We want to offer our dealers a column palletizing robot: a tall column with a level, jointed arm that goes up and down it, and a gripper that takes two cartons at once. It's for small packing halls that stack by hand today. Plan for 120 a year. It sits in the middle of the market, so cost matters, but it has to survive years of shifts in carton dust.

Each carton weighs up to 20 kg, so the payload is 40 kg. They are 300 x 200 mm and up to 250 mm high, and arrive side by side on a conveyor with 50 mm rollers at 75 mm pitch. They go onto 1200 x 800 pallets with the deck at 144 mm, and the top layer stands 1.6 m above the floor. We need 1.7 m of reach from the turning axis, 270 degrees of turn for pallets on both sides, five cycles a minute, and cartons within 5 mm of their place. It must fit under a 3.6 m ceiling, stand on no more than 800 x 800 mm of concrete floor, and weigh under 800 kg so a dealer can set it up with an ordinary forklift. Supply is 400 V three-phase, with 5.9 kW for the drives, and 6 bar air. Dealers fit their own tools too, so the flange is ISO 9409-1-100-6-M8. The loaded arm must stay up if the power or one brake fails, and the cartons must stay gripped if the air or current goes.

We have a general machine shop with turning, milling, grinding, welding, sheet metal and painting. Around us are the usual foundries, forges, moulders, extruders, gear cutters, heat treaters, electronics assemblers and motion-component dealers.

The designer's answer:

**What the stack and the hall ask**

To set a carton into the top layer, its underside must pass over a neighbour at 1.6 + 0.25 = 1.85 m. The lowest layer stands at 0.144 m. That is 1.7 m of travel, so I take a stroke of 1,800 mm. The carton's underside then runs from 95 to 1,895 mm.

I estimate the moving masses at 73 kg for carriage and inner arm, 41 kg for the forearm and 25 kg for the gripper. With 40 kg of cartons, the lift carries 179 kg, or 1,760 N. Stretched out, the arm puts about 2.3 kN m of tilt on the column at rest. With the arm at the top, full turning speed adds about 1 kN m, and braking about 2.2 kN m sideways, which makes some 4 kN m together.

A single-stage column holds the stroke, a 340 mm carriage and two folded bellows between 367 and 2,985 mm. The ceiling allows that, so a telescopic mast isn't needed.

**Turn the column, not the shoulder**

A fixed column with a turning shoulder on the carriage would put ring, gearbox and servo, some 80 kg, on the lift. That makes 259 kg, or 2,540 N to hold all day, against a rated lift force of 2,600 N. So the whole column turns on a slewing ring, and these parts stay on the floor.

The links are 1,080 and 800 mm, which reach 1,880 mm. Folded to the worse side (122°), the wrist comes in to 944 mm. A pallet whose nearest carton pairs lie 1.0 m out has its farthest at about 1.5 m.

The column is a welded box, 290 x 320 mm, with side and back walls of 8 mm. The two side walls alone would see 3.3e6 x 145 / 32.5e6 = 15 N/mm². That is little against S235's yield of 235, but sway and weld fatigue must still be worked out. A folded trough closes the front behind the ball screw. Of the ring's M12 screws, the 16 in the fixed race are loaded most: 4 x 4,000 / (16 x 0.44) = 2,270 N.

**A lift that holds the arm up**

A belt hoist would want a counterweight. Balancing the empty arm takes 139 kg, which brings 700 kg to 839 kg, over the limit. A broken hoist belt would also leave no brake in the load path.

I choose a 40 x 40 ball screw, driven 2:1 by a toothed belt from a 2 kW servo in the column's head. At 600 mm/s the screw turns at 900 rpm. A 20 mm lead would need 1,800 rpm, and a Ø40 bar with 2 m free whirls at about 1,860 rpm even before the thread is cut into it. The servo's 9.55 N m gives 3,000 N before losses, and I count on 2,600 N.

The load asks 11.2 N m at the screw. One brake sits in the servo, where the belt's ratio leaves 5.6 N m to hold. A second, of 20 N m, sits on the screw's tail, beyond the belt. An encoder there shows the controller a broken belt.

A bronze catch nut is screwed under the ball nut's housing, because without it the arm would fall if the balls failed. Its ridges run in the screw's groove with 1 mm of play. They take the arm after that drop, and the brakes still hold the screw. At a friction of 0.15, lifting on it at steady speed asks 17 N m in place of 11.2, and on that the controller stops the lift. The catch nut is 62 mm wide and passes between the lower shock absorbers, which leave 71 mm. With them pressed home, 105 - 25 - 42 - 6 leaves 32 mm over the tail block. The screw's maker cuts it to match the ball nut, across a housing 70 mm high. Its 1.4 kg adds less than 1% to the lift's load.

Size 30 rails guide four blocks, 270 mm apart in height. The arm's moment of about 2.0 kN m gives 7.4 kN per pair at rest, and turning hard nearly doubles the load on the worst block. Bellows above and below the carriage keep carton dust off the rails and screw.

**Turning torque and play at the arm's end**

A 2 kW servo drives a 50:1 right-angle gearbox, then a 19-tooth pinion and a 57-tooth wheel of module 4. At 2,000 rpm that gives 80°/s. The servo's 9.55 N m gives 478 N m at the pinion, of which I count on 80%, or 383 N m. On a 38 mm radius that is 10.7 kN along the tooth normal. The peak is held to 500 N m, because that is 14 kN, against 15 kN allowed on the shaft. So the axis has 1,150 N m rated and 1,500 N m peak. In a stop on the servo's 10 N m brake, the gearbox's losses add to those 500 N m; that shaft load must still be worked out. With roughly 350 kg m² stretched out, it is up to speed in about half a second.

The teeth are induction hardened and cut 0.1 mm thin on each gear to leave room for that. The resulting 0.2 mm at 114 mm radius is 3.3 mm at full reach. An eccentric between gearbox and pedestal lets the fitter close some of it.

**Elbow and wrist**

The elbow drive could sit at the column with a belt through the arm. But its 15 kg at 1.08 m adds only 17 kg m², about 5% of the turning inertia, and a long belt would add stretch. So the servo stands on a 121:1 cycloidal reducer in the arm's tip. The reducer's own bearings carry the forearm's tilt: (65 x 0.8 + 41 x 0.4) x 9.81 = 670 N m, against 1,660 allowed. The rated 410 N m brings the forearm to 148°/s in under half a second.

At the wrist, a crossed roller bearing carries the gripper, so the 50:1 planetary reducer only turns it. The bearing takes 1,250 N m of tilt against an estimated 300.

**Two cartons, held twice**

Each carton has its own jaw, pulled by a 32 mm cylinder. With rubber facings at a friction of 0.7, 415 x 0.7 x 2 = 580 N holds it. I estimate that a 20 kg carton at full speed asks 355 N. The jaws run from 350 to 250 mm apart, and there are 281 mm between the finger pads and the bars above.

Three fingers per jaw then swing under the carton. Their 14 mm pads pass between the rollers. All six fingers stand at the rollers' own pitch of 75 mm, so (75 - 50)/2 - 7 leaves 5.5 mm on either side. At 76 mm the outermost would have only 3 mm on its tighter side. Bistable valves and a check valve keep the jaws shut when air or current fails.

**Welded steel for 120 a year**

A cast column of 2.6 m would need a large pattern for 120 pieces a year. Laser-cut plate, sawn bar and tube in S235 need none. The weldments move as they cool, so the seats for ring, rails, blocks and reducers are finished after welding. The wrist's hub, adapter and tool flange are turned from C45. The gripper's frame and plates are aluminium, because their mass counts at full reach. Fingers are stainless. Servos, reducers, ring, rails, screw, bearings, bellows, cylinders and valves are bought.

**Leads through a turning column**

Eleven leads and tubes rise through the hollow wheel and twist between two rubber clamps 1.1 m apart. They are clamped 38° off the middle of the turn, so they twist by up to 203°, or about 180° a metre. A cable chain takes six of them to the carriage, and a conduit carries four of those over the elbow. It is 630 mm long from its eye on and needs 580 mm with the elbow on its stop.

**Building and mending it**

Pedestal, column, inner arm, forearm and gripper are built separately. The column is lowered onto the ring with the eccentric open, then the backlash is set. The arm hangs from a crane while its own nut lines up the screw's ends. Hatches reach the turning drive, the column's inside and the lift servo's plugs.

**Check against the brief**

- Payload of 40 kg: met on the drives' ratings, as the lift asks 1,760 N of 2,600.
- Carton size, pallet deck and 1.6 m layer: met. The jaws take 350 x 281 mm, and the underside gets down to 95 mm. Above the top layer, the open fingers clear 1,895 - 27 - 1,850 = 18 mm.
- Rollers: to be tested. The pads pass with 5.5 mm to spare, and gear play at full reach can use up 3.3 mm of that, which leaves 2.2 mm for all else.
- Full layer on a 1200 x 800 pallet: missed. The gripper's fixed plates are 12 mm thick with their facings and stand between the rows, so four rows of 300 mm take 1,236 mm. Will the buyer take 18 mm of overhang at either end, plus up to 5 mm of placing error? If not, the gripper must push the rows together, which costs cycle time.
- Reach: met, 1.88 m. Turn: met, 330°.
- Five cycles a minute: to be tested. Two full strokes take 6 s and gripping 2 x (50/200 + 40/100) = 1.3 s, out of 12 s. Ramps and turning must be shown to fit the rest.
- Placing within 5 mm: to be tested. Play between pinion and wheel alone is up to 3.3 mm. Gearbox play, sway and any sideways shift in the 27 mm drop must be added up first.
- Height: met, 3,185 mm over the junction box.
- Floor: met, 720 mm square. Higher up, the fixed stop reaches 395 mm from the axis, and the column's stop tab sweeps round at about 425 mm.
- Mass: met by estimate, about 700 kg.
- Supply: met, 2 + 2 + 1.5 + 0.4 = 5.9 kW at 400 V, and 6 bar.
- Tool flange: met for screws, recess, pin hole and rim. The rim is the standard's Ø125, because tools couldn't centre on one of Ø120.
- Power or one brake failing: not shown yet. The screw's brake has 20 N m against 11.2, but the servo's has no torque in its order, which must name more than 5.6 N m.
- Grip without air or current: to be tested for leakage. If the pressure falls, the cylinders need rod locks.
- Dust: bellows and seals fitted, life to be tested. For years of shifts, the lives of screw, guides and gears need sums.
- Cost: not costed; quotes are needed before release.

I accept the second of these weak spots; the last two must be mended:

- Open fingers hang 27 mm below the carton, so it drops that far onto a flat layer. The buyer must say whether the goods stand it; if not, the fingers need a linkage that swings them about 90° in place of 45°, which brings their tips level with the carton's underside.
- Changing the turning gearbox means lifting the robot.
- The elbow servo has no brake, so its drive must stop it. If that drive fails, the loaded forearm swings on, so the servo needs a brake; its torque, its lead and its room under the conduit are still open.
- The turning damper takes 425 J against an estimated 406 J, the servo's rotor included. That isn't enough if the drive is still pushing at its peak. This adds 1,500 x 0.029 / 0.355 = 123 J, which makes 529 J. With a tenth more for the guessed masses, the damper must take at least 582 J in the same 29 mm, and the stop's welds need a new sum. The model that follows has neither the elbow's brake nor the stronger damper yet. Both hold up its release, and so do the buyer's answers on the overhang and the drop.

design.py (build123d, millimetres) builds the pieces and their assembly, and ends with product, the parts list, where each made piece names the folder of its shop programs. Its other words: bodies: what moves as one, the first standing still; joins: how the copies of a body hold; joints: a tree, each at 0 in the pose drawn; loops: pins that close a linkage; couples: gears, screws, belts and cables; cables: drawn only; order: each copy with the way it comes from, and how far; show: about six seconds of the product at work; stands: false if it is held, hung or bolted down; mounted: what a wall, door or bench holds; slings: cloth or cord fast to two bodies; yearly: how many are made in a year; spec: the ratings, loads, sizes and flows of such a product; drives: what moves each axis; tools: tool points with their payload; unit: two parts of one bought reducer or screw. Part 1 of 6:

FILE: design.py
"""Column palletizing robot: turning column, lift, elbow, wrist and a twin carton gripper."""

import math
from functools import cache
from typing import NamedTuple

from build123d import *


# ---------------------------------------------------------------- standards and patterns
PITCH = {3: 0.5, 4: 0.7, 5: 0.8, 6: 1, 8: 1.25, 10: 1.5, 12: 1.75, 16: 2}  # ISO 261 coarse
CLEARANCE = {3: 3.4, 4: 4.5, 5: 5.5, 6: 6.6, 8: 9, 10: 11, 12: 13.5}  # ISO 273 medium
COUNTERBORE = {5: (10, 6), 6: (11, 7), 8: (15, 9), 10: (18, 11), 12: (20, 13)}  # diameter and depth, for ISO 4762
CAP_HEAD = {3: (5.5, 2.5), 4: (7, 3), 5: (8.5, 4), 6: (10, 5), 8: (13, 6), 10: (16, 8), 12: (18, 10)}  # ISO 4762: diameter, key
BUTTON_HEAD = {3: (5.7, 1.65, 2), 4: (7.6, 2.2, 2.5), 5: (9.5, 2.75, 3), 6: (10.5, 3.3, 4)}  # ISO 7380: diameter, height, key
COUNTERSINK = 2.24  # ISO 10642: head over thread diameter
LEAD_IN = 0.8  # chamfer of bores, spigots and shaft ends
EDGE_BREAK = 0.5  # chamfer of the cut edges that a hand meets
PILOT_PLAY = 0.04  # off the diameter of a spigot in its H7 bore
RUNNING_GAP = 0.05  # a side, between the fixed and the moving part of a bought unit
SEAT_STOCK = 0.5  # ground off a plate to make a flat seat
NIPPLE_THREAD, NIPPLE_STEM, NIPPLE_H = 6, 5.5, 10.5  # grease nipple DIN 71412 A
UP, DOWN, RIGHT, LEFT, AWAY, NEAR = (0, 0, 1), (0, 0, -1), (1, 0, 0), (-1, 0, 0), (0, 1, 0), (0, -1, 0)
ABOVE, BELOW = (Align.CENTER, Align.CENTER, Align.MIN), (Align.CENTER, Align.CENTER, Align.MAX)


class Holes(NamedTuple):
    """A pattern of like holes. kind: "tap", "clear", "sunk" (counterbored) or "countersunk" for a thread size; "ream" or "drill" for a diameter."""

    kind: str
    size: float
    at: list  # the mouths
    depth: float  # of the thread, or of the full diameter
    way: tuple = DOWN
    blind: bool = False
    fine: float = 0  # pitch of a fine thread

    @property
    def pitch(self):
        return self.fine or PITCH[self.size]

    @property
    def core(self):
        """The drill that goes before a tap or a reamer."""
        return round(self.size - self.pitch + 0.001, 1) if self.kind == "tap" else round(self.size) - 0.25

    @property
    def drilled(self):
        return self.depth + self.blind * (3 * self.pitch if self.kind == "tap" else 0.5)


def polar(radius, angle):
    return radius * math.cos(math.radians(angle)), radius * math.sin(math.radians(angle))


def circle_of(pcd, count, z, start=0, centre=(0, 0)):
    return [(centre[0] + x, centre[1] + y, z) for x, y in (polar(pcd / 2, start + 360 * k / count) for k in range(count))]


def grid_of(xs, ys, zs):
    return [(x, y, z) for x in xs for y in ys for z in zs]


def both(half, middle=0):
    return middle - half, middle + half


def row_of(pitch, count, middle=0):
    return [middle + pitch * (k - (count - 1) / 2) for k in range(count)]


def radial(kind, size, radius, angle, spots, depth, **more):
    """Holes in the side of a round piece, along the radius at that angle; spots are (sideways, z)."""
    (x, y), (u, v) = polar(1, angle), polar(1, angle + 90)
    return Holes(kind, size, [(radius * x + s * u, radius * y + s * v, z) for s, z in spots], depth, (-x, -y, 0), **more)


# ---------------------------------------------------------------- axes
BASE_ANGLE = 62  # the base plate's side, from the inner arm
ELBOW_X = 1080  # turning axis to elbow
FOREARM_L = 800  # elbow to wrist
ELBOW_ANGLE = 71.5
GRIPPER_ANGLE = 46  # the gripper's long side, from the inner arm
TURN_RANGE, LIFT_STROKE, LIFT_MIDDLE, WRIST_RANGE = 165, 1800, 10, 180
LIFT_RANGE = both(LIFT_STROKE / 2, LIFT_MIDDLE)
ELBOW_RANGE = (-134, 122)  # with a stop pad pressed home, the gripper at any angle still clears bellows and cable chain by 20
STOP_MARGIN = 1  # degrees from the end of the elbow's range to its hard stop


# ---------------------------------------------------------------- servos
class Servo(NamedTuple):
    frame: float
    pilot: float
    pilot_h: float
    pcd: float
    screw: int
    flange: float
    stator: float  # flange face to the rear cap
    length: float
    shaft: float
    shaft_l: float
    key: float
    socket: float  # thread of its sockets
    sockets: tuple  # their places across the side

    @property
    def holes(self):
        return Holes("clear", self.screw, circle_of(self.pcd, 4, -self.flange, 45), self.flange, UP)

    @property
    def socket_z(self):
        return self.socket - self.stator


TURN_SERVO = LIFT_SERVO = Servo(130, 110, 6, 145, 8, 12, 169, 216, 22, 55, 6, 22, (-38, 0, 38))  # with a brake
ELBOW_SERVO = Servo(130, 110, 6, 145, 8, 12, 100, 147, 22, 55, 6, 22, both(25))
WRIST_SERVO = Servo(60, 50, 3, 70, 5, 8, 62, 88, 14, 30, 5, 12, both(12))
PLUG_REACH, PLUG_ELBOW = 2.7, 1.3  # a plug's length, and the height of an angled one's outlet, over its thread size

# ---------------------------------------------------------------- pedestal
BASE_W, BASE_T, BASE_CORNER = 720, 20, 15
BASE_BORE = 510  # the turning drive goes in from below
ANCHOR_D, ANCHOR_HOLE, ANCHOR_EDGE, ANCHOR_SIDE = 20, 22, 38, 120
ANCHOR_OUT = BASE_W / 2 - ANCHOR_EDGE
ANCHORS = [(x, y) for x in (*both(ANCHOR_OUT), *both(ANCHOR_SIDE)) for y in (*both(ANCHOR_OUT), *both(ANCHOR_SIDE)) if ANCHOR_OUT in (abs(x), abs(y))]
DRUM_D, DRUM_T, DRUM_H = 570, 8, 252
DRUM_R = DRUM_D / 2
GUSSET_L, GUSSET_H, GUSSET_T, GUSSET_OFFSET, GUSSET_TIP = 150, 210, 10, 50, 10
GUSSET_ROOT = math.sqrt(DRUM_R**2 - (GUSSET_OFFSET - GUSSET_T / 2) ** 2)
DECK_Z, DECK_T = BASE_T + DRUM_H, 20 - SEAT_STOCK
CABLE_BORE = 80  # through deck and wheel

# Bulkhead connectors of size 16 B, air inlet and earth stud on the drum's rear
INLET_ANGLES, INLET_Z = (80, 100), DRUM_H / 2
INLET_W, INLET_H, INLET_FLANGE, INLET_OUT, INLET_IN = 44, 114, 5, 30, 14
INLET_WINDOW_ANGLE, INLET_WINDOW_H = 7.2, 86
INLET_SCREWS = [(s, z) for s in both(16) for z in both(51.5)]
AIR_ANGLE, UNION_THREAD, UNION_REACH = 90, 16, 24
EARTH_ANGLE = 113
SWITCH_ANGLE, SWITCH_BRACKET_Z = 204, 222
SWITCH_BRACKET_W, SWITCH_BRACKET_H, SWITCH_BRACKET_L, SWITCH_BRACKET_T = 50, 48, 86, 3
SWITCH_SCREWS_Z = (24, 39)
SWITCH_D, SWITCH_L, SWITCH_GAP, SWITCH_OUT = 12, 65, 1.5, 70  # inductive switch M12 x 1, sure to 3.2
SWITCH_LEAD_Z = 160
GREASE_ANGLE, GREASE_Z, GREASE_THREAD, GREASE_PIPE, GREASE_UNION_L = 158, 250, 10, 6, 14  # the gears' grease line; its fittings are M10 x 1

# Two hatches in the drum, one behind the turning servo and one at its gearbox
DOOR_ANGLES, DOOR_SPAN, DOOR_LAP_ANGLE, DOOR_Z, DOOR_H, DOOR_LAP = (5, 173), 40, 5, 106, 150, 20
DOOR_SCREWS = [(a, DOOR_Z + z) for a in both((DOOR_SPAN + DOOR_LAP_ANGLE) / 2) for z in row_of(DOOR_H / 2, 3)]
DRUM_WINDOWS = [*((a, INLET_WINDOW_ANGLE, INLET_Z, INLET_WINDOW_H) for a in INLET_ANGLES), *((a, DOOR_SPAN, DOOR_Z, DOOR_H) for a in DOOR_ANGLES)]  # angle, span, z, height
DRUM_HOLES = [
    *(radial("tap", 4, DRUM_R, a, [(s, INLET_Z + z) for s, z in INLET_SCREWS], DRUM_T + 1) for a in INLET_ANGLES),
    radial("tap", UNION_THREAD, DRUM_R, AIR_ANGLE, [(0, INLET_Z)], DRUM_T + 1, fine=1.5),
    radial("tap", 6, DRUM_R, EARTH_ANGLE, [(0, INLET_Z)], DRUM_T + 1),
    radial("tap", 6, DRUM_R, SWITCH_ANGLE, [(0, SWITCH_BRACKET_Z - BASE_T + z) for z in SWITCH_SCREWS_Z], DRUM_T + 1),
    radial("tap", 16, DRUM_R, SWITCH_ANGLE, [(0, SWITCH_LEAD_Z - BASE_T)], DRUM_T + 1, fine=1.5),
    radial("tap", GREASE_THREAD, DRUM_R, GREASE_ANGLE, [(0, GREASE_Z - BASE_T)], DRUM_T + 1, fine=1),
    *(radial("tap", 5, DRUM_R, door + a, [(0, z)], DRUM_T) for door in DOOR_ANGLES for a, z in DOOR_SCREWS),
]
SWITCH_BRACKET_HOLES = Holes("clear", 6, grid_of([SWITCH_BRACKET_T], [0], SWITCH_SCREWS_Z), SWITCH_BRACKET_T, LEFT)

# Slewing ring: the inner ring stands, the outer one turns, and both are dowelled. The inner one's screws are checked through two ports in the foot plate.
RING_Z, RING_H, RING_D = DECK_Z + DECK_T, 56, 564
RING_RACE, RING_BORE, RING_STEP = 480, 400, 4
RING_OUTER_PCD, RING_OUTER_COUNT, RING_INNER_PCD, RING_INNER_COUNT = 520, 24, 440, 16

# Turning gears, module 4, and the right-angle gearbox of size 140: 383 N m and 10.7 kN on its shaft, 500 N m and 14 kN at the peak
MODULE, WHEEL_TEETH, PINION_TEETH, BACKLASH = 4, 57, 19, 0.1  # off the teeth of each gear, which leaves room for their hardening
PINION_TIP, WHEEL_TIP = MODULE * (PINION_TEETH + 2), MODULE * (WHEEL_TEETH + 2)
GEAR_CENTRES = MODULE * (WHEEL_TEETH + PINION_TEETH) / 2
PINION_ANGLE = 215
PINION_AT = polar(GEAR_CENTRES, PINION_ANGLE)
GEARBOX_RATIO, GEARBOX_D, GEARBOX_PILOT, GEARBOX_PCD, GEARBOX_FLANGE_T, GEARBOX_BEVEL_W = 50, 140, 130, 165, 14, 96
GEARBOX_PILOT_H = 6
GEARBOX_DROP, GEARBOX_NOSE = 140, 100  # mounting face to the motor's axis; output axis to the motor's flange
SPLINE_D, SPLINE_BORE, SPLINE_TEETH, SPLINE_ROOT_W, SPLINE_TIP_W, SPLINE_CLEAR = 40, 36, 18, 4.4, 1.7, 0.2  # DIN 5480 40 x 2 x 18, 9H/8f
PINION_Z, PINION_W = RING_Z + 4, 42
KEYWAY_PLAY = 0.3  # over a key's back
WASHER_D, WASHER_T = 52, 8
WHEEL_W, WHEEL_HUB_D, WHEEL_HUB_H, WHEEL_PCD, WHEEL_SCREWS = 40, 190, 11, 150, 10
WHEEL_H = WHEEL_W + WHEEL_HUB_H
DOWEL_D, DOWEL_L, DOWEL_TIGHT = 8, 20, 7.98  # ISO 2338, and the hole that grips it
SMALL_DOWEL_D, SMALL_DOWEL_L, SMALL_DOWEL_TIGHT = 6, 16, 5.98
# Two dowels are pressed into one piece; the other takes the first in a reamed hole and the second in a slot that points at it
DOWEL_SLOT_ROOM, DOWEL_SLOT_PLAY = 2, 0.03  # over the dowel, along the slot and across it
DIAMOND_D, DIAMOND_H, DIAMOND_LAND, DIAMOND_WAIST, DIAMOND_SHANK_L = DOWEL_D - 0.01, 10, 1.6, 6.4, 9  # DIN 6321 C, 8 g6 on a shank of 6 n6
NOZZLE_D, NOZZLE_H = 8, 40  # stands beside the wheel's teeth, and spreads grease on them as they pass
NOZZLE_AT = polar(WHEEL_TIP / 2 + 1 + NOZZLE_D / 2, GREASE_ANGLE)
RING_INNER_START = PINION_ANGLE + 180 / RING_INNER_COUNT
RING_INNER_HOLES = Holes("sunk", 12, circle_of(RING_INNER_PCD, RING_INNER_COUNT, RING_H - RING_STEP, RING_INNER_START), RING_H - RING_STEP)
RING_INNER_DOWELS = Holes("ream", DOWEL_TIGHT, circle_of(RING_INNER_PCD, 2, 0, PINION_ANGLE + 90), DOWEL_L / 2, UP, blind=True)
RING_OUTER_HOLES = Holes("tap", 12, circle_of(RING_OUTER_PCD, RING_OUTER_COUNT, RING_H), 24, blind=True)
RING_OUTER_DOWELS = Holes("ream", DOWEL_D, circle_of(RING_OUTER_PCD, 2, RING_H, 180 / RING_OUTER_COUNT), DOWEL_L / 2, blind=True)
GEARBOX_HOLES = Holes("clear", 10, circle_of(GEARBOX_PCD, 4, -GEARBOX_FLANGE_T, 45), GEARBOX_FLANGE_T, UP)  # screwed from below
GEARBOX_MOTOR_HOLES = Holes("tap", 8, [(GEARBOX_NOSE, y, z - GEARBOX_DROP) for y, z, _ in TURN_SERVO.holes.at], 16, LEFT, blind=True)
DECK_GEARBOX_HOLES = Holes("tap", 10, circle_of(GEARBOX_PCD, 4, DECK_T, 45, PINION_AT), DECK_T)
DECK_RING_HOLES = Holes("tap", 12, circle_of(RING_INNER_PCD, RING_INNER_COUNT, DECK_T, RING_INNER_START), DECK_T)
DECK_DOWELS = Holes("ream", DOWEL_D, [(x, y, DECK_T) for x, y, _ in RING_INNER_DOWELS.at], DOWEL_L / 2 + 1, blind=True)
DECK_NOZZLE_HOLE = Holes("tap", GREASE_THREAD, [(*NOZZLE_AT, DECK_T)], DECK_T, fine=1)
WASHER_HOLE = Holes("countersunk", 10, [(0, 0, WASHER_T)], WASHER_T)
WHEEL_HOLES = Holes("sunk", 10, circle_of(WHEEL_PCD, WHEEL_SCREWS, 0), WHEEL_H, UP)
WHEEL_DOWELS = Holes("ream", DOWEL_D, circle_of(WHEEL_PCD, 2, WHEEL_H, 180 / WHEEL_SCREWS), DOWEL_L / 2 + 1, blind=True)

# The gearbox is clamped to a spot face under the deck through an eccentric. A bar in its rim swings it 25 degrees either way, which moves the pinion
# by 0.4 and the backlash by 0.3: it is opened while the column is lowered, and then set at the gears' tightest place
ECCENTRIC_THROW, ECCENTRIC_SWING, ECCENTRIC_D, ECCENTRIC_T, ECCENTRIC_SPIGOT, ECCENTRIC_SPIGOT_H, ECCENTRIC_BORE, ECCENTRIC_SLOT = 1, 25, 190, 14, 100, 12, 80, 12
ECCENTRIC_RECESS_H = GEARBOX_PILOT_H + 1
ECCENTRIC_ANGLE = PINION_ANGLE + 90  # its throw lies across the line of centres
ECCENTRIC_AT = tuple(Vector(PINION_AT) - Vector(polar(ECCENTRIC_THROW, ECCENTRIC_ANGLE)))[:2]
ECCENTRIC_SLOT_ANGLES = [45 + 90 * k - ECCENTRIC_ANGLE for k in range(4)]
ECCENTRIC_BAR_HOLES = [radial("drill", 8, ECCENTRIC_D / 2, a + 45, [(0, -ECCENTRIC_T / 2)], 16, blind=True) for a in ECCENTRIC_SLOT_ANGLES]
SPOT_FACE_D, SPOT_FACE_H = ECCENTRIC_D + 4, 1
GEARBOX_Z = DECK_Z + SPOT_FACE_H - ECCENTRIC_T

# Hard stop of the turning axis: a damper takes the loaded arm at full speed, and the gripper passes outside it with the elbow folded
STOP_ANGLE, STOP_R, STOP_L, STOP_T, STOP_H, STOP_Z = 180, 355, 80, 25, 80, 260
SHELF_ROOT_W, SHELF_TIP_W, SHELF_T, SHELF_MARGIN = 150, 60, 20, 10
DAMPER_D, DAMPER_H, DAMPER_FACE, DAMPER_STUD, DAMPER_Z = 70, 66, 40, 12, 303
STOP_HOLE = Holes("tap", 12, [(0, STOP_T / 2, DAMPER_Z - STOP_Z)], STOP_T, NEAR)
DOG_ANGLE, DOG_R, DOG_W, DOG_T, DOG_MITRE = 100, 375, 80, 26, 10  # its flanks lie square to a damper that is pressed home
DOG_TAB_ROOT, DOG_TAB_TIP = 200, 64

# ---------------------------------------------------------------- column
FOOT_Z, FOOT_T = RING_Z + RING_H, 20 - SEAT_STOCK
PORT_D, PORTS = 22, [polar(RING_INNER_PCD / 2, a) for a in (90, 180)]
GEAR_PORT_D, GEAR_PORT_AT = 44, (0, -120)  # inside the column, over the teeth
COLUMN_Z, TOP_Z, TOP_T = FOOT_Z + FOOT_T, 2985, 20 - SEAT_STOCK
COLUMN_H = TOP_Z - TOP_T - COLUMN_Z
COLUMN_BACK, COLUMN_FRONT, COLUMN_W = -115, 175, 320
WALL_T = 8
INSIDE_Y = COLUMN_W / 2 - WALL_T
RIB_XS, RIB_L, RIB_H, RIB_T, RIB_TIP = (-78, 128), 50, 280, 10, 6
LUG_X, LUG_Z, LUG_L, LUG_H, LUG_T, LUG_HOLE = 40, 1928, 60, 108, 15, 34
HATCH_ZS, HATCH_W, HATCH_H, HATCH_LAP, HATCH_T = (640, 1600, 2700), 200, 280, 22, 2
DOOR_HOLES = [radial("clear", 5, DRUM_R + HATCH_T, a, [(0, z)], HATCH_T + 0.1) for a, z in DOOR_SCREWS]
DIAPHRAGM_Z, RISER_PCD, RISER_LEADS = 1400, 48, (10, 7, 6, 9, 7, 6, 6, 6, 8, 5, 5)  # between deck and diaphragm the leads twist by 180 degrees a metre at most
HATCH_SCREWS = [(x, y) for x in both((HATCH_W + HATCH_LAP) / 2) for y in row_of((HATCH_H + HATCH_LAP) / 2, 3)]
HATCH_HOLES = Holes("clear", 5, [(x, y, HATCH_T) for x, y in HATCH_SCREWS], HATCH_T)
BACK_HOLES = Holes("tap", 5, [(x, z - COLUMN_Z + y, WALL_T) for z in HATCH_ZS for x, y in HATCH_SCREWS], WALL_T)

# Guides: size 30 profile rails on ground beds
RAIL_Y, RAIL_X, RAIL_L, RAIL_W, RAIL_H, RAIL_WAIST, RAIL_PITCH, RAIL_SINK = 118, 155, 2360, 28, 26, 20.5, 80, 12
RAIL_SPOTS = row_of(RAIL_PITCH, RAIL_L // RAIL_PITCH + 1)
BLOCK_H, BLOCK_W, BLOCK_L, BLOCK_STEEL, BLOCK_GAP, BLOCK_PITCH, BLOCK_SPAN = 45, 60, 97.4, 70, 6, 40, 270
BLOCK_HOLES = Holes("tap", 8, grid_of(both(BLOCK_PITCH / 2), both(BLOCK_PITCH / 2), [BLOCK_H]), 10)
BLOCK_NIPPLE_HOLE = Holes("tap", NIPPLE_THREAD, [(BLOCK_L / 2, 0, BLOCK_H - 10)], 7, LEFT)  # in the end cap that faces the cuff
BED_W, BED_T, BED_RUN_OUT = 90, 16 - SEAT_STOCK, 80  # the seat ends where the grinding wheel is still clear of foot and top plate
DATUM_Y, DATUM_SPOTS = RAIL_Y + RAIL_W / 2 + DOWEL_D / 2, row_of(4 * RAIL_PITCH, 8)  # the near rail is pressed against a row of dowels, and its blocks against the carriage's land
FOLLOWER_PLAY = 1  # the far blocks stand this far off the land; their rail is screwed down as the carriage runs along it
SLOT_Y = INSIDE_Y - BED_W
BED_Y = SLOT_Y + BED_W / 2
TROUGH_X, TROUGH_T, TROUGH_BEND = 89, 6, 8
TROUGH_H = RAIL_X - BED_T - TROUGH_X

# Carriage
CARRIAGE_X, CARRIAGE_Z, CARRIAGE_W, CARRIAGE_H, CARRIAGE_T = RAIL_X + BLOCK_H, 1676, 296, 340, 17
LAND_H, LAND_EDGES = 3 - SEAT_STOCK, (BLOCK_W / 2 - RAIL_Y, RAIL_Y - BLOCK_W / 2 - FOLLOWER_PLAY)  # stands between the blocks' seats
FACE_X = CARRIAGE_X + CARRIAGE_T
WINDOW_W, WINDOW_H, WINDOW_Y = 90, 52, 134

# Ball screw 40 x 40 with its nut and bearings
SCREW_X, SCREW_D, SCREW_LEAD, SCREW_HIGH = 145, 40, 40, 2938
JOURNAL_D, JOURNAL_L, JOURNAL_THREAD, DRIVE_D, DRIVE_L, DRIVE_KEY = 30, 72, 25, 25, 50, 8
BEARING_D, BEARING_W, BEARING_RACE = 62, 16, 46  # 7206 B and 6206
CIRCLIPS = {JOURNAL_D: (28.6, 1.5, 36), DRIVE_D: (23.9, 1.2, 31)}  # DIN 471: groove, thickness, outside
NUT_Z, NUT_D, NUT_L, NUT_FLANGE, NUT_FLANGE_T, NUT_FLAT, NUT_PCD = 1788, 73, 88, 114, 17, 84, 93
NUT_SPOTS = [polar(NUT_PCD / 2, a) for a in (60, 120, 240, 300)]
NUT_HOLES = Holes("clear", 10, [(x, y, NUT_FLANGE_T) for x, y in NUT_SPOTS], NUT_FLANGE_T)
HOUSING_H, HOUSING_BACK, HOUSING_STEM, HOUSING_WING, HOUSING_WING_X, HOUSING_FILLET = 70, -45, 52, 86, 15, 9
HOUSING_FRONT = CARRIAGE_X - LAND_H - SCREW_X
HOUSING_SCREW_YS = both(62)
HOUSING_SCREWS = [(y, z) for y in HOUSING_SCREW_YS for z in both(18)]
HOUSING_NUT_HOLES = Holes("tap", 10, [(x, y, HOUSING_H) for x, y in NUT_SPOTS], 22, blind=True)
HOUSING_FACE_HOLES = Holes("tap", 10, [(HOUSING_FRONT, y, HOUSING_H / 2 + z) for y, z in HOUSING_SCREWS], 20, LEFT, blind=True)
HOUSING_DOWELS = Holes("ream", DOWEL_D, grid_of([HOUSING_FRONT], HOUSING_SCREW_YS, [HOUSING_H / 2]), DOWEL_L / 2 + 1, LEFT, blind=True)

# Catch nut under the housing: it takes the arm if the balls fail, and passes between the lower shock absorbers
CATCH_NUT_L, CATCH_NUT_W, CATCH_NUT_H, CATCH_NUT_RELIEF = 86, 62, 42, 2
CATCH_NUT_HOLES = Holes("clear", 6, grid_of(both(37), both(24), [-CATCH_NUT_H]), CATCH_NUT_H, UP)
HOUSING_CATCH_HOLES = Holes("tap", 6, [(x, y, 0) for x, y, _ in CATCH_NUT_HOLES.at], 14, UP, blind=True)

# Ends of the lift: 5 past its range a limit switch cuts the drive and drops the brakes; 15 further two shock absorbers take its 113 J and its weight.
# With the lower ones pressed home, the open fingers are still 22 above the floor
LIMIT_Y, LIMIT_PAST, OVERRUN = 80, 5, 20
HOUSING_LOWEST, HOUSING_HIGHEST = NUT_Z - HOUSING_H + LIFT_RANGE[0], NUT_Z + LIFT_RANGE[1]
LIMIT_ZS = (HOUSING_LOWEST - LIMIT_PAST, HOUSING_HIGHEST + LIMIT_PAST)
ABSORBER_D, ABSORBER_L, ABSORBER_STROKE, ABSORBER_BUTTON, ABSORBER_SUNK, ABSORBER_NUT = 25, 140, 25, 10, 35, (30, 8)  # M25 x 1.5; its nut across flats and high
ABSORBER_X, LOWER_ABSORBER_Y, UPPER_ABSORBER_Y = 22, 48, 66
ABSORBER_TIP = ABSORBER_L - ABSORBER_SUNK

# Tail block and buffer bar bridge the beds. The screw is lined up with the rails by its own nut, run to either end: cartridge and tail block float in
# the play of their screws, 0.5 each way, and the tail block lies on two shims, picked from 0.5 to 1.5 in steps of 0.05. Then their screws are tightened.
# The tail block stands on two dowels, which take the shock absorbers' load and leave it free sideways
BAR_T, TAIL_BLOCK_H, TAIL_Y, TAIL_SCREW_Y, LEDGE_L = 40, 40, 86, 76, 30
SHIM_T, SHIM_W, SHIM_TAB = 1, 24, 12
TAIL_BLOCK_Z = HOUSING_LOWEST - OVERRUN - ABSORBER_TIP - TAIL_BLOCK_H
SCREW_LOW = TAIL_BLOCK_Z + (TAIL_BLOCK_H + BEARING_W) / 2
TAIL_BLOCK_SEAT, TAIL_BLOCK_FRONT = RAIL_X - SCREW_X + SHIM_T, RAIL_X - SCREW_X + BAR_T
TAIL_SCREW_ZS, LEDGE_Z = both(10, TAIL_BLOCK_H / 2), TAIL_BLOCK_Z - DOWEL_D / 2
TAIL_BLOCK_HOLES = Holes("sunk", 8, grid_of([TAIL_BLOCK_FRONT], both(TAIL_SCREW_Y), TAIL_SCREW_ZS), BAR_T - SHIM_T, LEFT)
TAIL_BLOCK_ABSORBER_HOLES = Holes("tap", ABSORBER_D, grid_of([RAIL_X - SCREW_X + ABSORBER_X], both(LOWER_ABSORBER_Y), [TAIL_BLOCK_H]), TAIL_BLOCK_H, fine=1.5)
BUFFER_Y, BUFFER_SCREW_Y, BUFFER_SCREW_Z, BUFFER_NOTCH_W, BUFFER_NOTCH_H = 102, 90, 12, 50, 16
BUFFER_BAR_Z = HOUSING_HIGHEST + OVERRUN + ABSORBER_TIP
BUFFER_BAR_HOLES = Holes("sunk", 8, grid_of(both(BUFFER_SCREW_Y), [BUFFER_SCREW_Z], [BAR_T]), BAR_T)
BUFFER_ABSORBER_HOLES = Holes("tap", ABSORBER_D, grid_of(both(UPPER_ABSORBER_Y), [0], [ABSORBER_X]), BAR_T, AWAY, fine=1.5)

# Brake and encoder on the screw's tail: when screw and servo disagree, as they do if the belt breaks, the controller drops the brake
BRAKE_D, BRAKE_L, BRAKE_PCD, BRAKE_HUB, BRAKE_DISC = 92, 42, 78, 38, 66
BRAKE_HUB_TOP, BRAKE_HUB_LOW = -2, -38  # between the screw's shoulder and a circlip
BRAKE_HOLES = Holes("clear", 5, circle_of(BRAKE_PCD, 3, -BRAKE_L), BRAKE_L, UP)
TAIL_BLOCK_BRAKE_HOLES = Holes("tap", 5, circle_of(BRAKE_PCD, 3, 0), 10, UP, blind=True)
ENCODER_D, ENCODER_L, ENCODER_FLANGE, ENCODER_FLANGE_T, ENCODER_PCD = 46, 30, 66, 3, 56
MAGNET_H, MAGNET_STEM, MAGNET_OUT, MAGNET_GAP = 6, 15, 6, 2  # gauged from the brake's face, within 2.5 either way, and locked by its nut; a warm screw closes the gap by 0.5
ENCODER_HOLES = Holes("clear", 4, circle_of(ENCODER_PCD, 2, -ENCODER_FLANGE_T), ENCODER_FLANGE_T, UP)
BRAKE_ENCODER_HOLES = Holes("tap", 4, circle_of(ENCODER_PCD, 2, -BRAKE_L), 9, UP, blind=True)
SCREW_END_HOLE = Holes("tap", 6, [(0, 0, TAIL_BLOCK_Z - BRAKE_L - SCREW_HIGH)], 14, UP, blind=True)
TAIL_LEAD_X, TAIL_LEAD_ZS = 123, (TAIL_BLOCK_Z - 0.7 * BRAKE_L, TAIL_BLOCK_Z - BRAKE_L - ENCODER_L / 2)
TROUGH_GLAND_HOLES = Holes("tap", 12, grid_of([SLOT_Y + TROUGH_T], [z - COLUMN_Z for z in TAIL_LEAD_ZS], [TAIL_LEAD_X - TROUGH_X]), TROUGH_T, LEFT, fine=1.5)

# Fixed bearings: shim rings, picked in steps of 0.05, let the cap clamp the outer rings as it seats on the cartridge
CARTRIDGE_D, CARTRIDGE_FLANGE, CARTRIDGE_FLANGE_T, CARTRIDGE_FLOOR, CARTRIDGE_PCD, CARTRIDGE_THROAT = 80, 120, 10, 10, 100, 52
CARTRIDGE_SEAT = SCREW_HIGH - TOP_Z
CAP_T = 5
CAP_SHIM_BORE, CAP_SHIM_D, CAP_SHIM_T = 50, BEARING_D - 0.2, 1  # DIN 988, d12 outside
CAP_REACH = CARTRIDGE_FLANGE_T - CARTRIDGE_SEAT - 2 * BEARING_W - CAP_SHIM_T
SPACER_D, SPACER_L = 40, 30
LOCK_NUT_D, LOCK_NUT_T = 45, 9  # KMK 6
CARTRIDGE_HOLES = Holes("clear", 8, circle_of(CARTRIDGE_PCD, 6, CARTRIDGE_FLANGE_T, 30), CARTRIDGE_FLANGE_T)
CAP_HOLES = Holes("clear", 8, circle_of(CARTRIDGE_PCD, 6, CAP_T, 30), CAP_T)


def bed_holes(side):
    """side 1 is the bed on +y, which also takes the limit switches; the other takes the datum dowels."""
    spots = lambda y, *zs: grid_of([side * (y - BED_Y)], [z - COLUMN_Z for z in zs], [BED_T])
    screws = spots(RAIL_Y, *(CARRIAGE_Z + s for s in RAIL_SPOTS)) + spots(TAIL_SCREW_Y, *(TAIL_BLOCK_Z + z for z in TAIL_SCREW_ZS)) + spots(BUFFER_SCREW_Y, BUFFER_BAR_Z + BUFFER_SCREW_Z)
    pins = spots(TAIL_SCREW_Y, LEDGE_Z) + spots(DATUM_Y, *(CARRIAGE_Z + s for s in DATUM_SPOTS)) * (side < 0)
    return [Holes("tap", 8, screws, BED_T), Holes("ream", DOWEL_TIGHT, pins, BED_T)] + [Holes("tap", SWITCH_D, spots(LIMIT_Y, *LIMIT_ZS), BED_T, fine=1)] * (side > 0)


# Belt stage HTD 8M, 2 to 1
BELT_PITCH, BELT_W, BELT_TEETH, BELT_BACK, BELT_LAND = 8, 30, 80, 1.55, 0.69
BELT_TOOTH = [(0.96, 3.17), (1.77, 2.61), (2.37, 1.56), (2.8, 0)]  # half a tooth: along the belt, below the land
SMALL_TEETH, LARGE_TEETH = 24, 48
SMALL_R, LARGE_R = (n * BELT_PITCH / (2 * math.pi) for n in (SMALL_TEETH, LARGE_TEETH))
BELT_CENTRES = 173.3
BELT_LEAN = math.asin((SMALL_R - LARGE_R) / BELT_CENTRES)
BELT_RUN = BELT_CENTRES * math.cos(BELT_LEAN)
PULLEY_W, PULLEY_FLANGE_T, PULLEY_HUB_L, PULLEY_HUB_D = 38, 2, 12, 48
PULLEY_Z = SCREW_HIGH + JOURNAL_L
MOTOR_X = SCREW_X - BELT_CENTRES
MOTOR_PLATE_L, MOTOR_PLATE_NOSE, MOTOR_PLATE_EAR, MOTOR_PLATE_W, MOTOR_PLATE_T = 160, 140, 36, 218, 12  # the jack screws push on its ears, well clear of the junction box
MOTOR_SLOT_L, MOTOR_SLOT_Y = 23, 94
MOTOR_SLOTS = [(x, y) for x in (-56, 14) for y in both(MOTOR_SLOT_Y)]
MOTOR_PLATE_HOLES = Holes("tap", 8, circle_of(LIFT_SERVO.pcd, 4, MOTOR_PLATE_T, 45), MOTOR_PLATE_T)
MOTOR_OPENING = [(-100, -69), (46, -69), (46, 81), (-100, 81)]  # the servo's sockets pass on its far side
JACK_W, JACK_X, JACK_Y, JACK_SCREW_L = 16, 24, MOTOR_SLOT_Y, 30
JACK_HOLE = Holes("tap", 6, [(JACK_W / 2, 0, MOTOR_PLATE_T / 2)], JACK_W, LEFT)

# The lift servo's sockets face a hand hole in the far wall
PLUG_HOLE_X, PLUG_HOLE_Z, PLUG_HOLE_L, PLUG_HOLE_H, PLUG_HOLE_R, PLUG_HOLE_LAP = -20, 2820, 140, 130, 16, 15
PLUG_HOLE_SCREWS = [(x, y) for x in both((PLUG_HOLE_L + PLUG_HOLE_LAP) / 2) for y in both((PLUG_HOLE_H + PLUG_HOLE_LAP) / 2)]
PLUG_COVER_HOLES = Holes("clear", 5, [(x, y, HATCH_T) for x, y in PLUG_HOLE_SCREWS], HATCH_T)
FAR_WALL_HOLES = Holes("tap", 5, [(PLUG_HOLE_X + x, PLUG_HOLE_Z - COLUMN_Z + y, 0) for x, y in PLUG_HOLE_SCREWS], WALL_T, UP)

# Head: belt guard, lifting eyes and junction box
GUARD_BACK, GUARD_FRONT, GUARD_W, GUARD_T, GUARD_POST = -75, 220, 150, 2, 80
GUARD_DEPTH, GUARD_STEP_X = GUARD_POST + GUARD_T - 1, 72
GUARD_SHALLOW = GUARD_DEPTH - MOTOR_PLATE_T
GUARD_HOLES = Holes("clear", 6, grid_of((100, 203), both(64), [GUARD_T]), GUARD_T)
EYE_X, EYE_Y = 55, 130
BOX_X, BOX_Y, BOX_W, BOX_H, BOX_DEPTH, BOX_T, BOX_TAB, BOX_COVER_T = 143, 78, 82, 200, 78, 3, 24, 1.5
BOX_LEAD_HOLE, BOX_LEAD_AT, BOX_LEAD_PCD, BOX_LEADS = 24, (18, 46), 13, (6, 5, 4, 4)  # the place is across and out from the chassis' web
BOX_FOOT_HOLES = Holes("clear", 5, grid_of([-22], [BOX_T], (30, 62)), BOX_T, NEAR)
BOX_SCREW_YS, BOX_SCREW_Z = (30, 170), 16
BOX_TAB_HOLES = [Holes("tap", 3, grid_of([s * BOX_W / 2], BOX_SCREW_YS, [BOX_SCREW_Z]), BOX_T, (-s, 0, 0)) for s in both(1)]
BOX_COVER_HOLES = [Holes("clear", 3, grid_of([s * (BOX_W / 2 + BOX_COVER_T)], BOX_SCREW_YS, [BOX_SCREW_Z]), BOX_COVER_T, (-s, 0, 0)) for s in both(1)]
BOARD_W, BOARD_H, BOARD_T, BOARD_Y, BOARD_POST, BOARD_HOLE = 64, 90, 1.6, 125, 8, 3.2
BOARD_SPOTS = [(x, y) for x in both(BOARD_W / 2 - 5) for y in both(BOARD_H / 2 - 5)]
BOARD_PLUGS = {"cabinet": (-6, -30), "motor brake": (-6, -10), "lower limit": (-6, 10), "upper limit": (-6, 30)}
BOX_POST_HOLES = Holes("tap", 3, [(x, BOARD_Y + y, BOX_T) for x, y in BOARD_SPOTS], BOX_T)

# Bellows of 50 like pleats. With a shock absorber pressed home, one is shut to 165 in a room of 184 or more, and the other has a quarter of its cloth to spare
BELLOWS_X, BELLOWS_BACK, BELLOWS_W, BELLOWS_T, BELLOWS_FOLD, BELLOWS_CUFF = 235, 176, 326, 1.5, 28, 20
FRAME_EVERY, FRAME_T, FRAME_TAB_X, FRAME_TAB_W = 5, 1, 163, 11  # stiffening frames, whose tabs run between the column's walls
BELLOWS_L = CARRIAGE_Z - CARRIAGE_H / 2 - COLUMN_Z
OPEN_PLEATS, SAGGED_PLEATS, SAGGED_PITCH = 32, 18, 7  # as it hangs at mid stroke; pressed shut, a pleat takes 2.5
CUFF_SCREW_YS = row_of(120, 3)
BELLOWS_HOLES = Holes("clear", 5, grid_of([BELLOWS_X + BELLOWS_T], CUFF_SCREW_YS, (BELLOWS_CUFF / 2, BELLOWS_L - BELLOWS_CUFF / 2)), BELLOWS_T, LEFT)
CUFF_STRIP_T = 2
CUFF_STRIP_HOLES = Holes("clear", 5, grid_of(CUFF_SCREW_YS, [0], [CUFF_STRIP_T]), CUFF_STRIP_T)
CUFF_BAR_W, CUFF_BAR_SCREWS = BELLOWS_X - CARRIAGE_X, both(70)
CUFF_BAR_HOLES = Holes("countersunk", 6, grid_of([CARRIAGE_T / 2], CUFF_BAR_SCREWS, [BELLOWS_CUFF]), BELLOWS_CUFF)
CUFF_BAR_FACE_HOLES = Holes("tap", 5, grid_of([CUFF_BAR_W], CUFF_SCREW_YS, [BELLOWS_CUFF / 2]), 12, LEFT, blind=True)

FOOT_RING_HOLES = Holes("sunk", 12, circle_of(RING_OUTER_PCD, RING_OUTER_COUNT, FOOT_T), FOOT_T)
FOOT_WHEEL_HOLES = Holes("tap", 10, WHEEL_HOLES.at, FOOT_T, UP)
FOOT_RING_DOWELS = Holes("ream", DOWEL_D, [(x, y, 0) for x, y, _ in RING_OUTER_DOWELS.at], FOOT_T, UP)
FOOT_WHEEL_DOWELS = Holes("ream", DOWEL_TIGHT, [(x, y, 0) for x, y, _ in WHEEL_DOWELS.at], DOWEL_L / 2, UP, blind=True)
FOOT_HOLES = [
    FOOT_WHEEL_HOLES,
    Holes("tap", 6, grid_of([CARRIAGE_X + CARRIAGE_T / 2], CUFF_BAR_SCREWS, [0]), FOOT_T, UP),
    FOOT_WHEEL_DOWELS,
]
TOP_HOLES = [
    Holes("tap", 8, circle_of(CARTRIDGE_PCD, 6, TOP_T, 30, (SCREW_X, 0)), TOP_T),
    Holes("tap", 10, [(MOTOR_X + x, y, TOP_T) for x, y in MOTOR_SLOTS], TOP_T),
    Holes("tap", 6, [(x, y, TOP_T) for x, y, _ in GUARD_HOLES.at], TOP_T),
    Holes("tap", 16, grid_of([EYE_X], both(EYE_Y), [TOP_T]), TOP_T),
    Holes("tap", 5, [(BOX_X - x, BOX_Y + z, TOP_T) for x, _, z in BOX_FOOT_HOLES.at], 12, blind=True),
]
TOP_EDGE_HOLES = Holes("tap", 5, grid_of([BELLOWS_X], CUFF_SCREW_YS, [TOP_T - BELLOWS_CUFF / 2]), 12, LEFT, blind=True)
CARRIAGE_BLOCK_HOLES = Holes("sunk", 8, [(y + a, z + b, CARRIAGE_T) for y in both(RAIL_Y) for z in both(BLOCK_SPAN / 2) for a, b, _ in BLOCK_HOLES.at], CARRIAGE_T)
HOUSING_ON_CARRIAGE = NUT_Z - HOUSING_H / 2 - CARRIAGE_Z
CARRIAGE_NUT_HOLES = Holes("clear", 10, [(y, HOUSING_ON_CARRIAGE + z, CARRIAGE_T) for y, z in HOUSING_SCREWS], CARRIAGE_T + LAND_H)
CARRIAGE_DOWELS = Holes("ream", DOWEL_TIGHT, grid_of(HOUSING_SCREW_YS, [HOUSING_ON_CARRIAGE], [-LAND_H]), CARRIAGE_T + LAND_H, UP)
CARRIAGE_EDGE_HOLES = [Holes("tap", 6, grid_of(CUFF_BAR_SCREWS, [s * CARRIAGE_H / 2], [CARRIAGE_T / 2]), 14, (0, -s, 0), blind=True) for s in both(1)]

# Cable chain beside the column: at either end of the stroke one link is left straight
CHAIN_X, CHAIN_Y, CHAIN_Z, CHAIN_R = 143, 245, 1190, 175  # the centre of its loop
CHAIN_W, CHAIN_T, CHAIN_PITCH, CHAIN_SIDE, CHAIN_LID, CHAIN_JOINT = 90, 45, 65, 3, 2, 5
CHAIN_RUN_LINKS, CHAIN_LOOP_LINKS = 8, 9
CHAIN_RUN = CHAIN_RUN_LINKS * CHAIN_PITCH
CHAIN_INNER = CHAIN_R - CHAIN_T / 2
CHAIN_SCREWS = both(25)
CHAIN_BRACKET_H, CHAIN_BRACKET_T, CHAIN_BRACKET_ROOT = 24, 8, 80
CHAIN_HOLES = [Holes("clear", 6, grid_of([s * (CHAIN_INNER + CHAIN_LID)], CHAIN_SCREWS, [CHAIN_RUN - CHAIN_BRACKET_H / 2]), CHAIN_LID, (-s, 0, 0)) for s in both(1)]
CHAIN_BRACKET_HOLES = Holes("tap", 6, grid_of(CHAIN_SCREWS, [0], [CHAIN_BRACKET_T]), CHAIN_BRACKET_T)
LEAD_HOLE, COLUMN_LEAD_Z, ARM_LEAD_X, ARM_LEAD_Z = 56, 1810, 435, 1650

# ---------------------------------------------------------------- inner arm and elbow
ARM_W, ARM_H, ARM_Z = 200, 120, 1650
ARM_WALL, ARM_CORNER = 6, 12
ARM_L = ELBOW_X - 40 - FACE_X
ARM_RIB_L, ARM_RIB_H, ARM_RIB_T, ARM_RIB_Y, ARM_RIB_TIP = 340, 72, 10, 82, 5
ARM_RIB_HOLES = [(34, 31, 36), (92, 26, 30), (150, 21, 20)]  # along, up, diameter
POT_D, POT_Z, POT_H, COVER_T = 210, 1578, 132, 2
POT_BORE, POT_FLOOR = 191, 36
ARM_GLANDS_X, ARM_CONDUIT_AT = 922, (880, 55)
ARM_GLAND_HOLES = Holes("tap", 32, grid_of([ARM_GLANDS_X - FACE_X], ELBOW_SERVO.sockets, [ARM_H / 2]), ARM_WALL, fine=1.5)  # the plugs pass, and split glands close behind them
ARM_CONDUIT_HOLE = Holes("tap", 25, [(ARM_CONDUIT_AT[0] - FACE_X, ARM_CONDUIT_AT[1], ARM_H / 2)], ARM_WALL, fine=1.5)
GLAND_H, GLAND_STEM, CONDUIT_D = 22, 9, 21

# Hand holes for the leads, in the inner arm's top and the forearm's far flank
HAND_HOLE_L, HAND_HOLE_W, HAND_HOLE_R, HAND_HOLE_LAP = 110, 64, 16, 15
HAND_HOLE_SCREWS = [(x, y) for x in both((HAND_HOLE_L + HAND_HOLE_LAP) / 2) for y in both((HAND_HOLE_W + HAND_HOLE_LAP) / 2)]
HAND_COVER_HOLES = Holes("clear", 5, [(x, y, COVER_T) for x, y in HAND_HOLE_SCREWS], COVER_T)
ARM_HAND_HOLE_X, FOREARM_HAND_HOLE_XS = 770 - FACE_X, (270, 640)
ARM_COVER_HOLES = Holes("tap", 5, [(ARM_HAND_HOLE_X + x, y, ARM_H / 2) for x, y in HAND_HOLE_SCREWS], ARM_WALL)

# Cycloidal reducer of size 40E and its motor adapter
RV_RATIO, RV_D, RV_FLANGE, RV_PILOT, RV_PCD, RV_BELOW, RV_ABOVE = 121, 190, 24, 160, 175, 18, 8
RV_CARRIER, RV_OUT, RV_TOP, RV_RECESS, RV_RECESS_H, RV_OUT_PCD = 135, -22, 43, 60, 6, 90
RV_Z = POT_Z + POT_FLOOR
RV_HOLES = Holes("clear", 8, circle_of(RV_PCD, 16, RV_FLANGE), RV_FLANGE)
RV_OUT_HOLES = Holes("tap", 12, circle_of(RV_OUT_PCD, 6, RV_OUT), 24, UP, blind=True)
RV_DOWEL_ANGLE = 30
RV_DOWEL = Holes("ream", DOWEL_D, circle_of(RV_OUT_PCD, 1, RV_OUT, RV_DOWEL_ANGLE), 12, UP, blind=True)
O_RING_BORE, O_RING_CORD, O_RING_GROOVE = 156, 2.5, 3.4
ADAPTER_H, ADAPTER_FLANGE_T, ADAPTER_BODY, ADAPTER_ROOM, ADAPTER_ROOM_H = 60, 16, 160, 140, 24
MOTOR_RING_CORD, MOTOR_RING_GROOVE, MOTOR_RING_DEPTH = 2, 2.7, 1.6  # O-ring round the servo's pilot
ADAPTER_HOLES = Holes("clear", 8, circle_of(RV_PCD, 16, ADAPTER_FLANGE_T), ADAPTER_FLANGE_T)
ADAPTER_MOTOR_HOLES = Holes("tap", 8, circle_of(ELBOW_SERVO.pcd, 4, ADAPTER_H, 45), 18, blind=True)
POT_RV_HOLES = Holes("tap", 8, circle_of(RV_PCD, 16, POT_FLOOR), 20, blind=True)
POT_COVER_PCD = 200
POT_COVER_HOLES = Holes("tap", 4, circle_of(POT_COVER_PCD, 4, POT_H), 10, blind=True)
ELBOW_COVER_HOLES = Holes("clear", 4, circle_of(POT_COVER_PCD, 4, COVER_T), COVER_T)

# The reducer's grease goes in by a nipple in the hub, and out by a relief valve in the adapter, through the pot's far side
GREASE_WAY, RELIEF_Z, RELIEF_L, RELIEF_HOLE = 5, 40, 34, 16
ADAPTER_RELIEF_HOLES = [radial(kind, size, ADAPTER_BODY / 2, 90, [(0, RELIEF_Z)], depth) for kind, size, depth in (("drill", GREASE_WAY, (ADAPTER_BODY - ELBOW_SERVO.pilot) / 2 + 1), ("tap", NIPPLE_THREAD, 8))]
POT_RELIEF_HOLE = radial("drill", RELIEF_HOLE, POT_D / 2, 90, [(0, POT_FLOOR + RV_FLANGE + RELIEF_Z)], (POT_D - POT_BORE) / 2 + 1)

# Conduit bracket: a round-edged flat bar on a flat of the pot
MAST_ANGLE, MAST_R, MAST_Z, MAST_W = -70, 103.5, 1660, 30
MAST_T, MAST_EDGE, MAST_BEND = 8, 3.5, 24  # the conduit slides over its edges
MAST_H, MAST_KNEE, MAST_REACH, MAST_EYE = 280, 45, 170, 150
MAST_SCREWS_Z = (12, 33)

MAST_HOLES = Holes("clear", 6, grid_of([MAST_T], [0], MAST_SCREWS_Z), MAST_T, LEFT)
POT_MAST_HOLES = radial("tap", 6, MAST_R, MAST_ANGLE, [(0, MAST_Z - POT_Z + z) for z in MAST_SCREWS_Z], 9)

# ---------------------------------------------------------------- forearm and wrist
FOREARM_W, FOREARM_Z = 120, 1496
FOREARM_WALL, FOREARM_CORNER = 5, 10
FOREARM_FROM, FOREARM_TO = 40, 770
HUB_D, HUB_Z = 140, 1432
HUB_BORE, HUB_BORE_H = 120, 98
HUB_H = RV_Z + RV_OUT - HUB_Z
HUB_HOLES = Holes("clear", 12, circle_of(RV_OUT_PCD, 6, HUB_BORE_H), HUB_H - HUB_BORE_H, UP)
# The pilot centres the hub in the reducer's output, and a diamond pin only clocks it: its lands lie across the radius
HUB_DOWEL = Holes("ream", SMALL_DOWEL_TIGHT, circle_of(RV_OUT_PCD, 1, HUB_H, RV_DOWEL_ANGLE), DIAMOND_SHANK_L + 1, blind=True)
HUB_COVER_PCD = 130
HUB_RIM_HOLES = Holes("tap", 4, circle_of(HUB_COVER_PCD, 4, 0, 45), 10, UP, blind=True)
HUB_COVER_HOLES = Holes("clear", 4, circle_of(HUB_COVER_PCD, 4, 0, 45), COVER_T, UP)
HUB_GREASE_HOLES = [Holes("drill", GREASE_WAY, [(0, 0, HUB_BORE_H)], HUB_H + RV_RECESS_H - 1 - HUB_BORE_H, UP), Holes("tap", NIPPLE_THREAD, [(0, 0, HUB_BORE_H)], 8, UP)]
HUB_RING_BORE, HUB_RING_DEPTH = 112, 1.9  # O-ring under the reducer's output face; the screws inside it are set with sealant
FOREARM_CONDUIT_X, FOREARM_GLANDS_X, FOREARM_GLANDS_Y, FOREARM_TOOL_X, FOREARM_TOOL_Y = 205, 704, 16, 640, -34
FOREARM_CONDUIT_HOLE = Holes("tap", 25, [(FOREARM_CONDUIT_X, 0, FOREARM_W / 2)], FOREARM_WALL, fine=1.5)
FOREARM_GLAND_HOLES = Holes("tap", 20, [*grid_of([FOREARM_GLANDS_X], both(FOREARM_GLANDS_Y), [FOREARM_W / 2]), (FOREARM_TOOL_X, FOREARM_TOOL_Y, FOREARM_W / 2)], FOREARM_WALL, fine=1.5)
FOREARM_AIR_HOLE = Holes("tap", 16, [(FOREARM_TOOL_X - 40, 0, FOREARM_W / 2)], FOREARM_WALL, fine=1.5)
FOREARM_COVER_HOLES = Holes("tap", 5, [(middle + x, FOREARM_W / 2, z) for middle in FOREARM_HAND_HOLE_XS for x, z in HAND_HOLE_SCREWS], FOREARM_WALL, NEAR)
SMALL_GLAND_H = 10
WRIST_POT_D, WRIST_POT_Z, WRIST_POT_H = 130, 1432, 126

# Hard stop of the elbow: a dog on the forearm meets a pad on either flank of a wedge under the inner arm, which takes 200 J in 16
ELBOW_DOG_L, ELBOW_DOG_W, ELBOW_DOG_T = 178, 90, 20
ELBOW_PAD_L, ELBOW_PAD_W, ELBOW_PAD_H, ELBOW_PAD_FOOT, ELBOW_PAD_SCREWS = 70, 20, 40, 14, both(16)
WEDGE_W, WEDGE_T = 50, 30
WEDGE_ANGLE = 180 + sum(ELBOW_RANGE) / 2
WEDGE_MITRE = 180 - (ELBOW_RANGE[1] - ELBOW_RANGE[0]) / 2 - STOP_MARGIN
WEDGE_R, WEDGE_HALF = tuple(Vector(ELBOW_DOG_L - ELBOW_PAD_L / 2, -ELBOW_DOG_W / 2 - ELBOW_PAD_H).rotate(Axis.Z, WEDGE_MITRE))[:2]  # the middle of a flank
WEDGE_FLANKS = [Location(Plane((0, s * WEDGE_HALF, ELBOW_PAD_W / 2), (*polar(1, s * WEDGE_MITRE), 0), (*polar(1, s * (WEDGE_MITRE + 90)), 0))) for s in both(1)]
WEDGE_HOLES = [Holes("tap", 5, [tuple((flank * Pos(x, 0)).position) for x in ELBOW_PAD_SCREWS], 12, tuple(-Plane(flank).z_dir), blind=True) for flank in WEDGE_FLANKS]
ELBOW_PAD_HOLES = Holes("clear", 5, grid_of(ELBOW_PAD_SCREWS, [0], [ELBOW_PAD_FOOT]), ELBOW_PAD_FOOT)

# The gripper hangs in a crossed roller bearing RU85, which takes 1250 N m of tilt; two cartons at full speed ask 300. Its screws also clamp a turned
# adapter into the pot, and on that stands a planetary reducer of size 90, whose keyed shaft only turns the hub
ROLLER_BORE, ROLLER_RACE, ROLLER_D, ROLLER_W, ROLLER_INNER_PCD, ROLLER_OUTER_PCD = 55, 85, 120, 15, 65, 105
PLANET_RATIO, PLANET_D, PLANET_H, PLANET_PILOT, PLANET_PILOT_H, PLANET_PCD, PLANET_SHAFT, PLANET_SHAFT_L, PLANET_KEY = 50, 90, 88, 68, 5, 80, 22, 46, 6
WRIST_SEAT, WRIST_ROOM = 32, 94
WRIST_ADAPTER_T, WRIST_RELIEF_D, WRIST_RELIEF_H = 16, 94, 7
WRIST_ADAPTER_D = ROLLER_D - 0.4  # it floats until the screws are tight, so that the shaft finds the centre of the hub
PLANET_Z = WRIST_POT_Z + WRIST_SEAT
ROLLER_Z = PLANET_Z - WRIST_ADAPTER_T - ROLLER_W
ROLLER_OUTER_HOLES = Holes("sunk", 5, circle_of(ROLLER_OUTER_PCD, 8, 0), ROLLER_W, UP)
ROLLER_INNER_HOLES = Holes("tap", 5, circle_of(ROLLER_INNER_PCD, 8, 0, 22.5), ROLLER_W, UP)
PLANET_HOLES = Holes("tap", 6, circle_of(PLANET_PCD, 4, 0, 45), 12, UP, blind=True)
PLANET_MOTOR_HOLES = Holes("tap", 5, circle_of(WRIST_SERVO.pcd, 4, PLANET_H, 45), 12, blind=True)
WRIST_ADAPTER_HOLES = Holes("clear", 5, ROLLER_OUTER_HOLES.at, WRIST_ADAPTER_T, UP)
WRIST_ADAPTER_PLANET_HOLES = Holes("clear", 6, [(x, y, WRIST_RELIEF_H) for x, y, _ in PLANET_HOLES.at], WRIST_ADAPTER_T - WRIST_RELIEF_H, UP)
WRIST_POT_HOLES = Holes("tap", 5, [(x, y, WRIST_SEAT) for x, y, _ in ROLLER_OUTER_HOLES.at], 14, UP, blind=True)
WRIST_HUB_D, WRIST_HUB_T, WRIST_HUB_SPIGOT_H, WRIST_HUB_PILOT, WRIST_HUB_PILOT_H, WRIST_HUB_PCD = 80, 16, 19, 36, 4, 50
WRIST_HUB_Z = ROLLER_Z - WRIST_HUB_T
WRIST_HUB_HOLES = Holes("sunk", 5, ROLLER_INNER_HOLES.at, WRIST_HUB_T, UP)
WRIST_HUB_FLANGE_HOLES = Holes("tap", 6, [p for p in circle_of(WRIST_HUB_PCD, 8, 0) if abs(p[1]) > 1], 11, UP, blind=True)  # none in line with the set screw
WRIST_HUB_SET_HOLE = radial("tap", 6, WRIST_HUB_D / 2, 0, [(0, WRIST_HUB_T / 2)], (WRIST_HUB_D - PLANET_SHAFT) / 2 - 2)
WRIST_COVER_PCD = 115
WRIST_RIM_HOLES = Holes("tap", 4, circle_of(WRIST_COVER_PCD, 4, WRIST_POT_H), 10, blind=True)
WRIST_COVER_HOLES = Holes("clear", 4, circle_of(WRIST_COVER_PCD, 4, COVER_T), COVER_T)

# Tool flange: the face is that of ISO 9409-1-100-6-M8
FLANGE_Z, FLANGE_D, FLANGE_T, FLANGE_PCD, FLANGE_RECESS, FLANGE_RECESS_H = 1384, 125, 12, 100, 63, 12
FLANGE_H = WRIST_HUB_Z - FLANGE_Z
FLANGE_HOLES = Holes("tap", 8, circle_of(FLANGE_PCD, 6, 0), FLANGE_T, UP)
FLANGE_DOWEL = Holes("ream", DOWEL_D, circle_of(FLANGE_PCD, 1, 0, 90), FLANGE_T, UP)
FLANGE_OUT_HOLES = Holes("clear", 6, [(x, y, FLANGE_RECESS_H) for x, y, _ in WRIST_HUB_FLANGE_HOLES.at], FLANGE_H - FLANGE_RECESS_H, UP)


# ---------------------------------------------------------------- gripper
class AirCylinder(NamedTuple):
    """Of the round pattern of ISO 6432; z = 0 is the shoulder behind its nose."""

    bore: float
    stroke: float
    tube: float
    cap_d: float
    cap_l: float
    nose: float  # thread, of pitch 1.5
    nose_l: float
    rod: float
    rod_thread: float  # of pitch 1.25
    rod_out: float  # shoulder to the rod's thread, drawn in
    thread_l: float
    pivot: float
    eye: float

    @property
    def ports(self):
        return -self.cap_l / 2, self.eye - self.pivot + self.cap_l / 2

    def magnet(self, drawn_out):
        """The middle of the piston."""
        return (self.eye - self.pivot - self.stroke) / 2 + drawn_out


JAW_CYLINDER = AirCylinder(32, 100, 33.6, 38, 18, 30, 26, 12, 10, 34, 22, 184, 14)  # it pulls with 415 N
FINGER_CYLINDER = AirCylinder(20, 40, 21.3, 27, 16, 22, 20, 8, 8, 24, 20, 111, 11)
PORT_THREAD, PORT_PITCH, EYE_W, PIN_D = 9.73, 0.907, 16, 8  # G1/8
CYLINDER_NUT = (36, 8)  # across flats and high
FITTING_H, FITTING_REACH = 14, 21
SPINE_L, SPINE_W, SPINE_T, SPINE_DISC, SPINE_PILOT_H, SPINE_FILLET = 470, 60, 30, 124, 4, 20
SPINE_Z = FLANGE_Z - SPINE_T
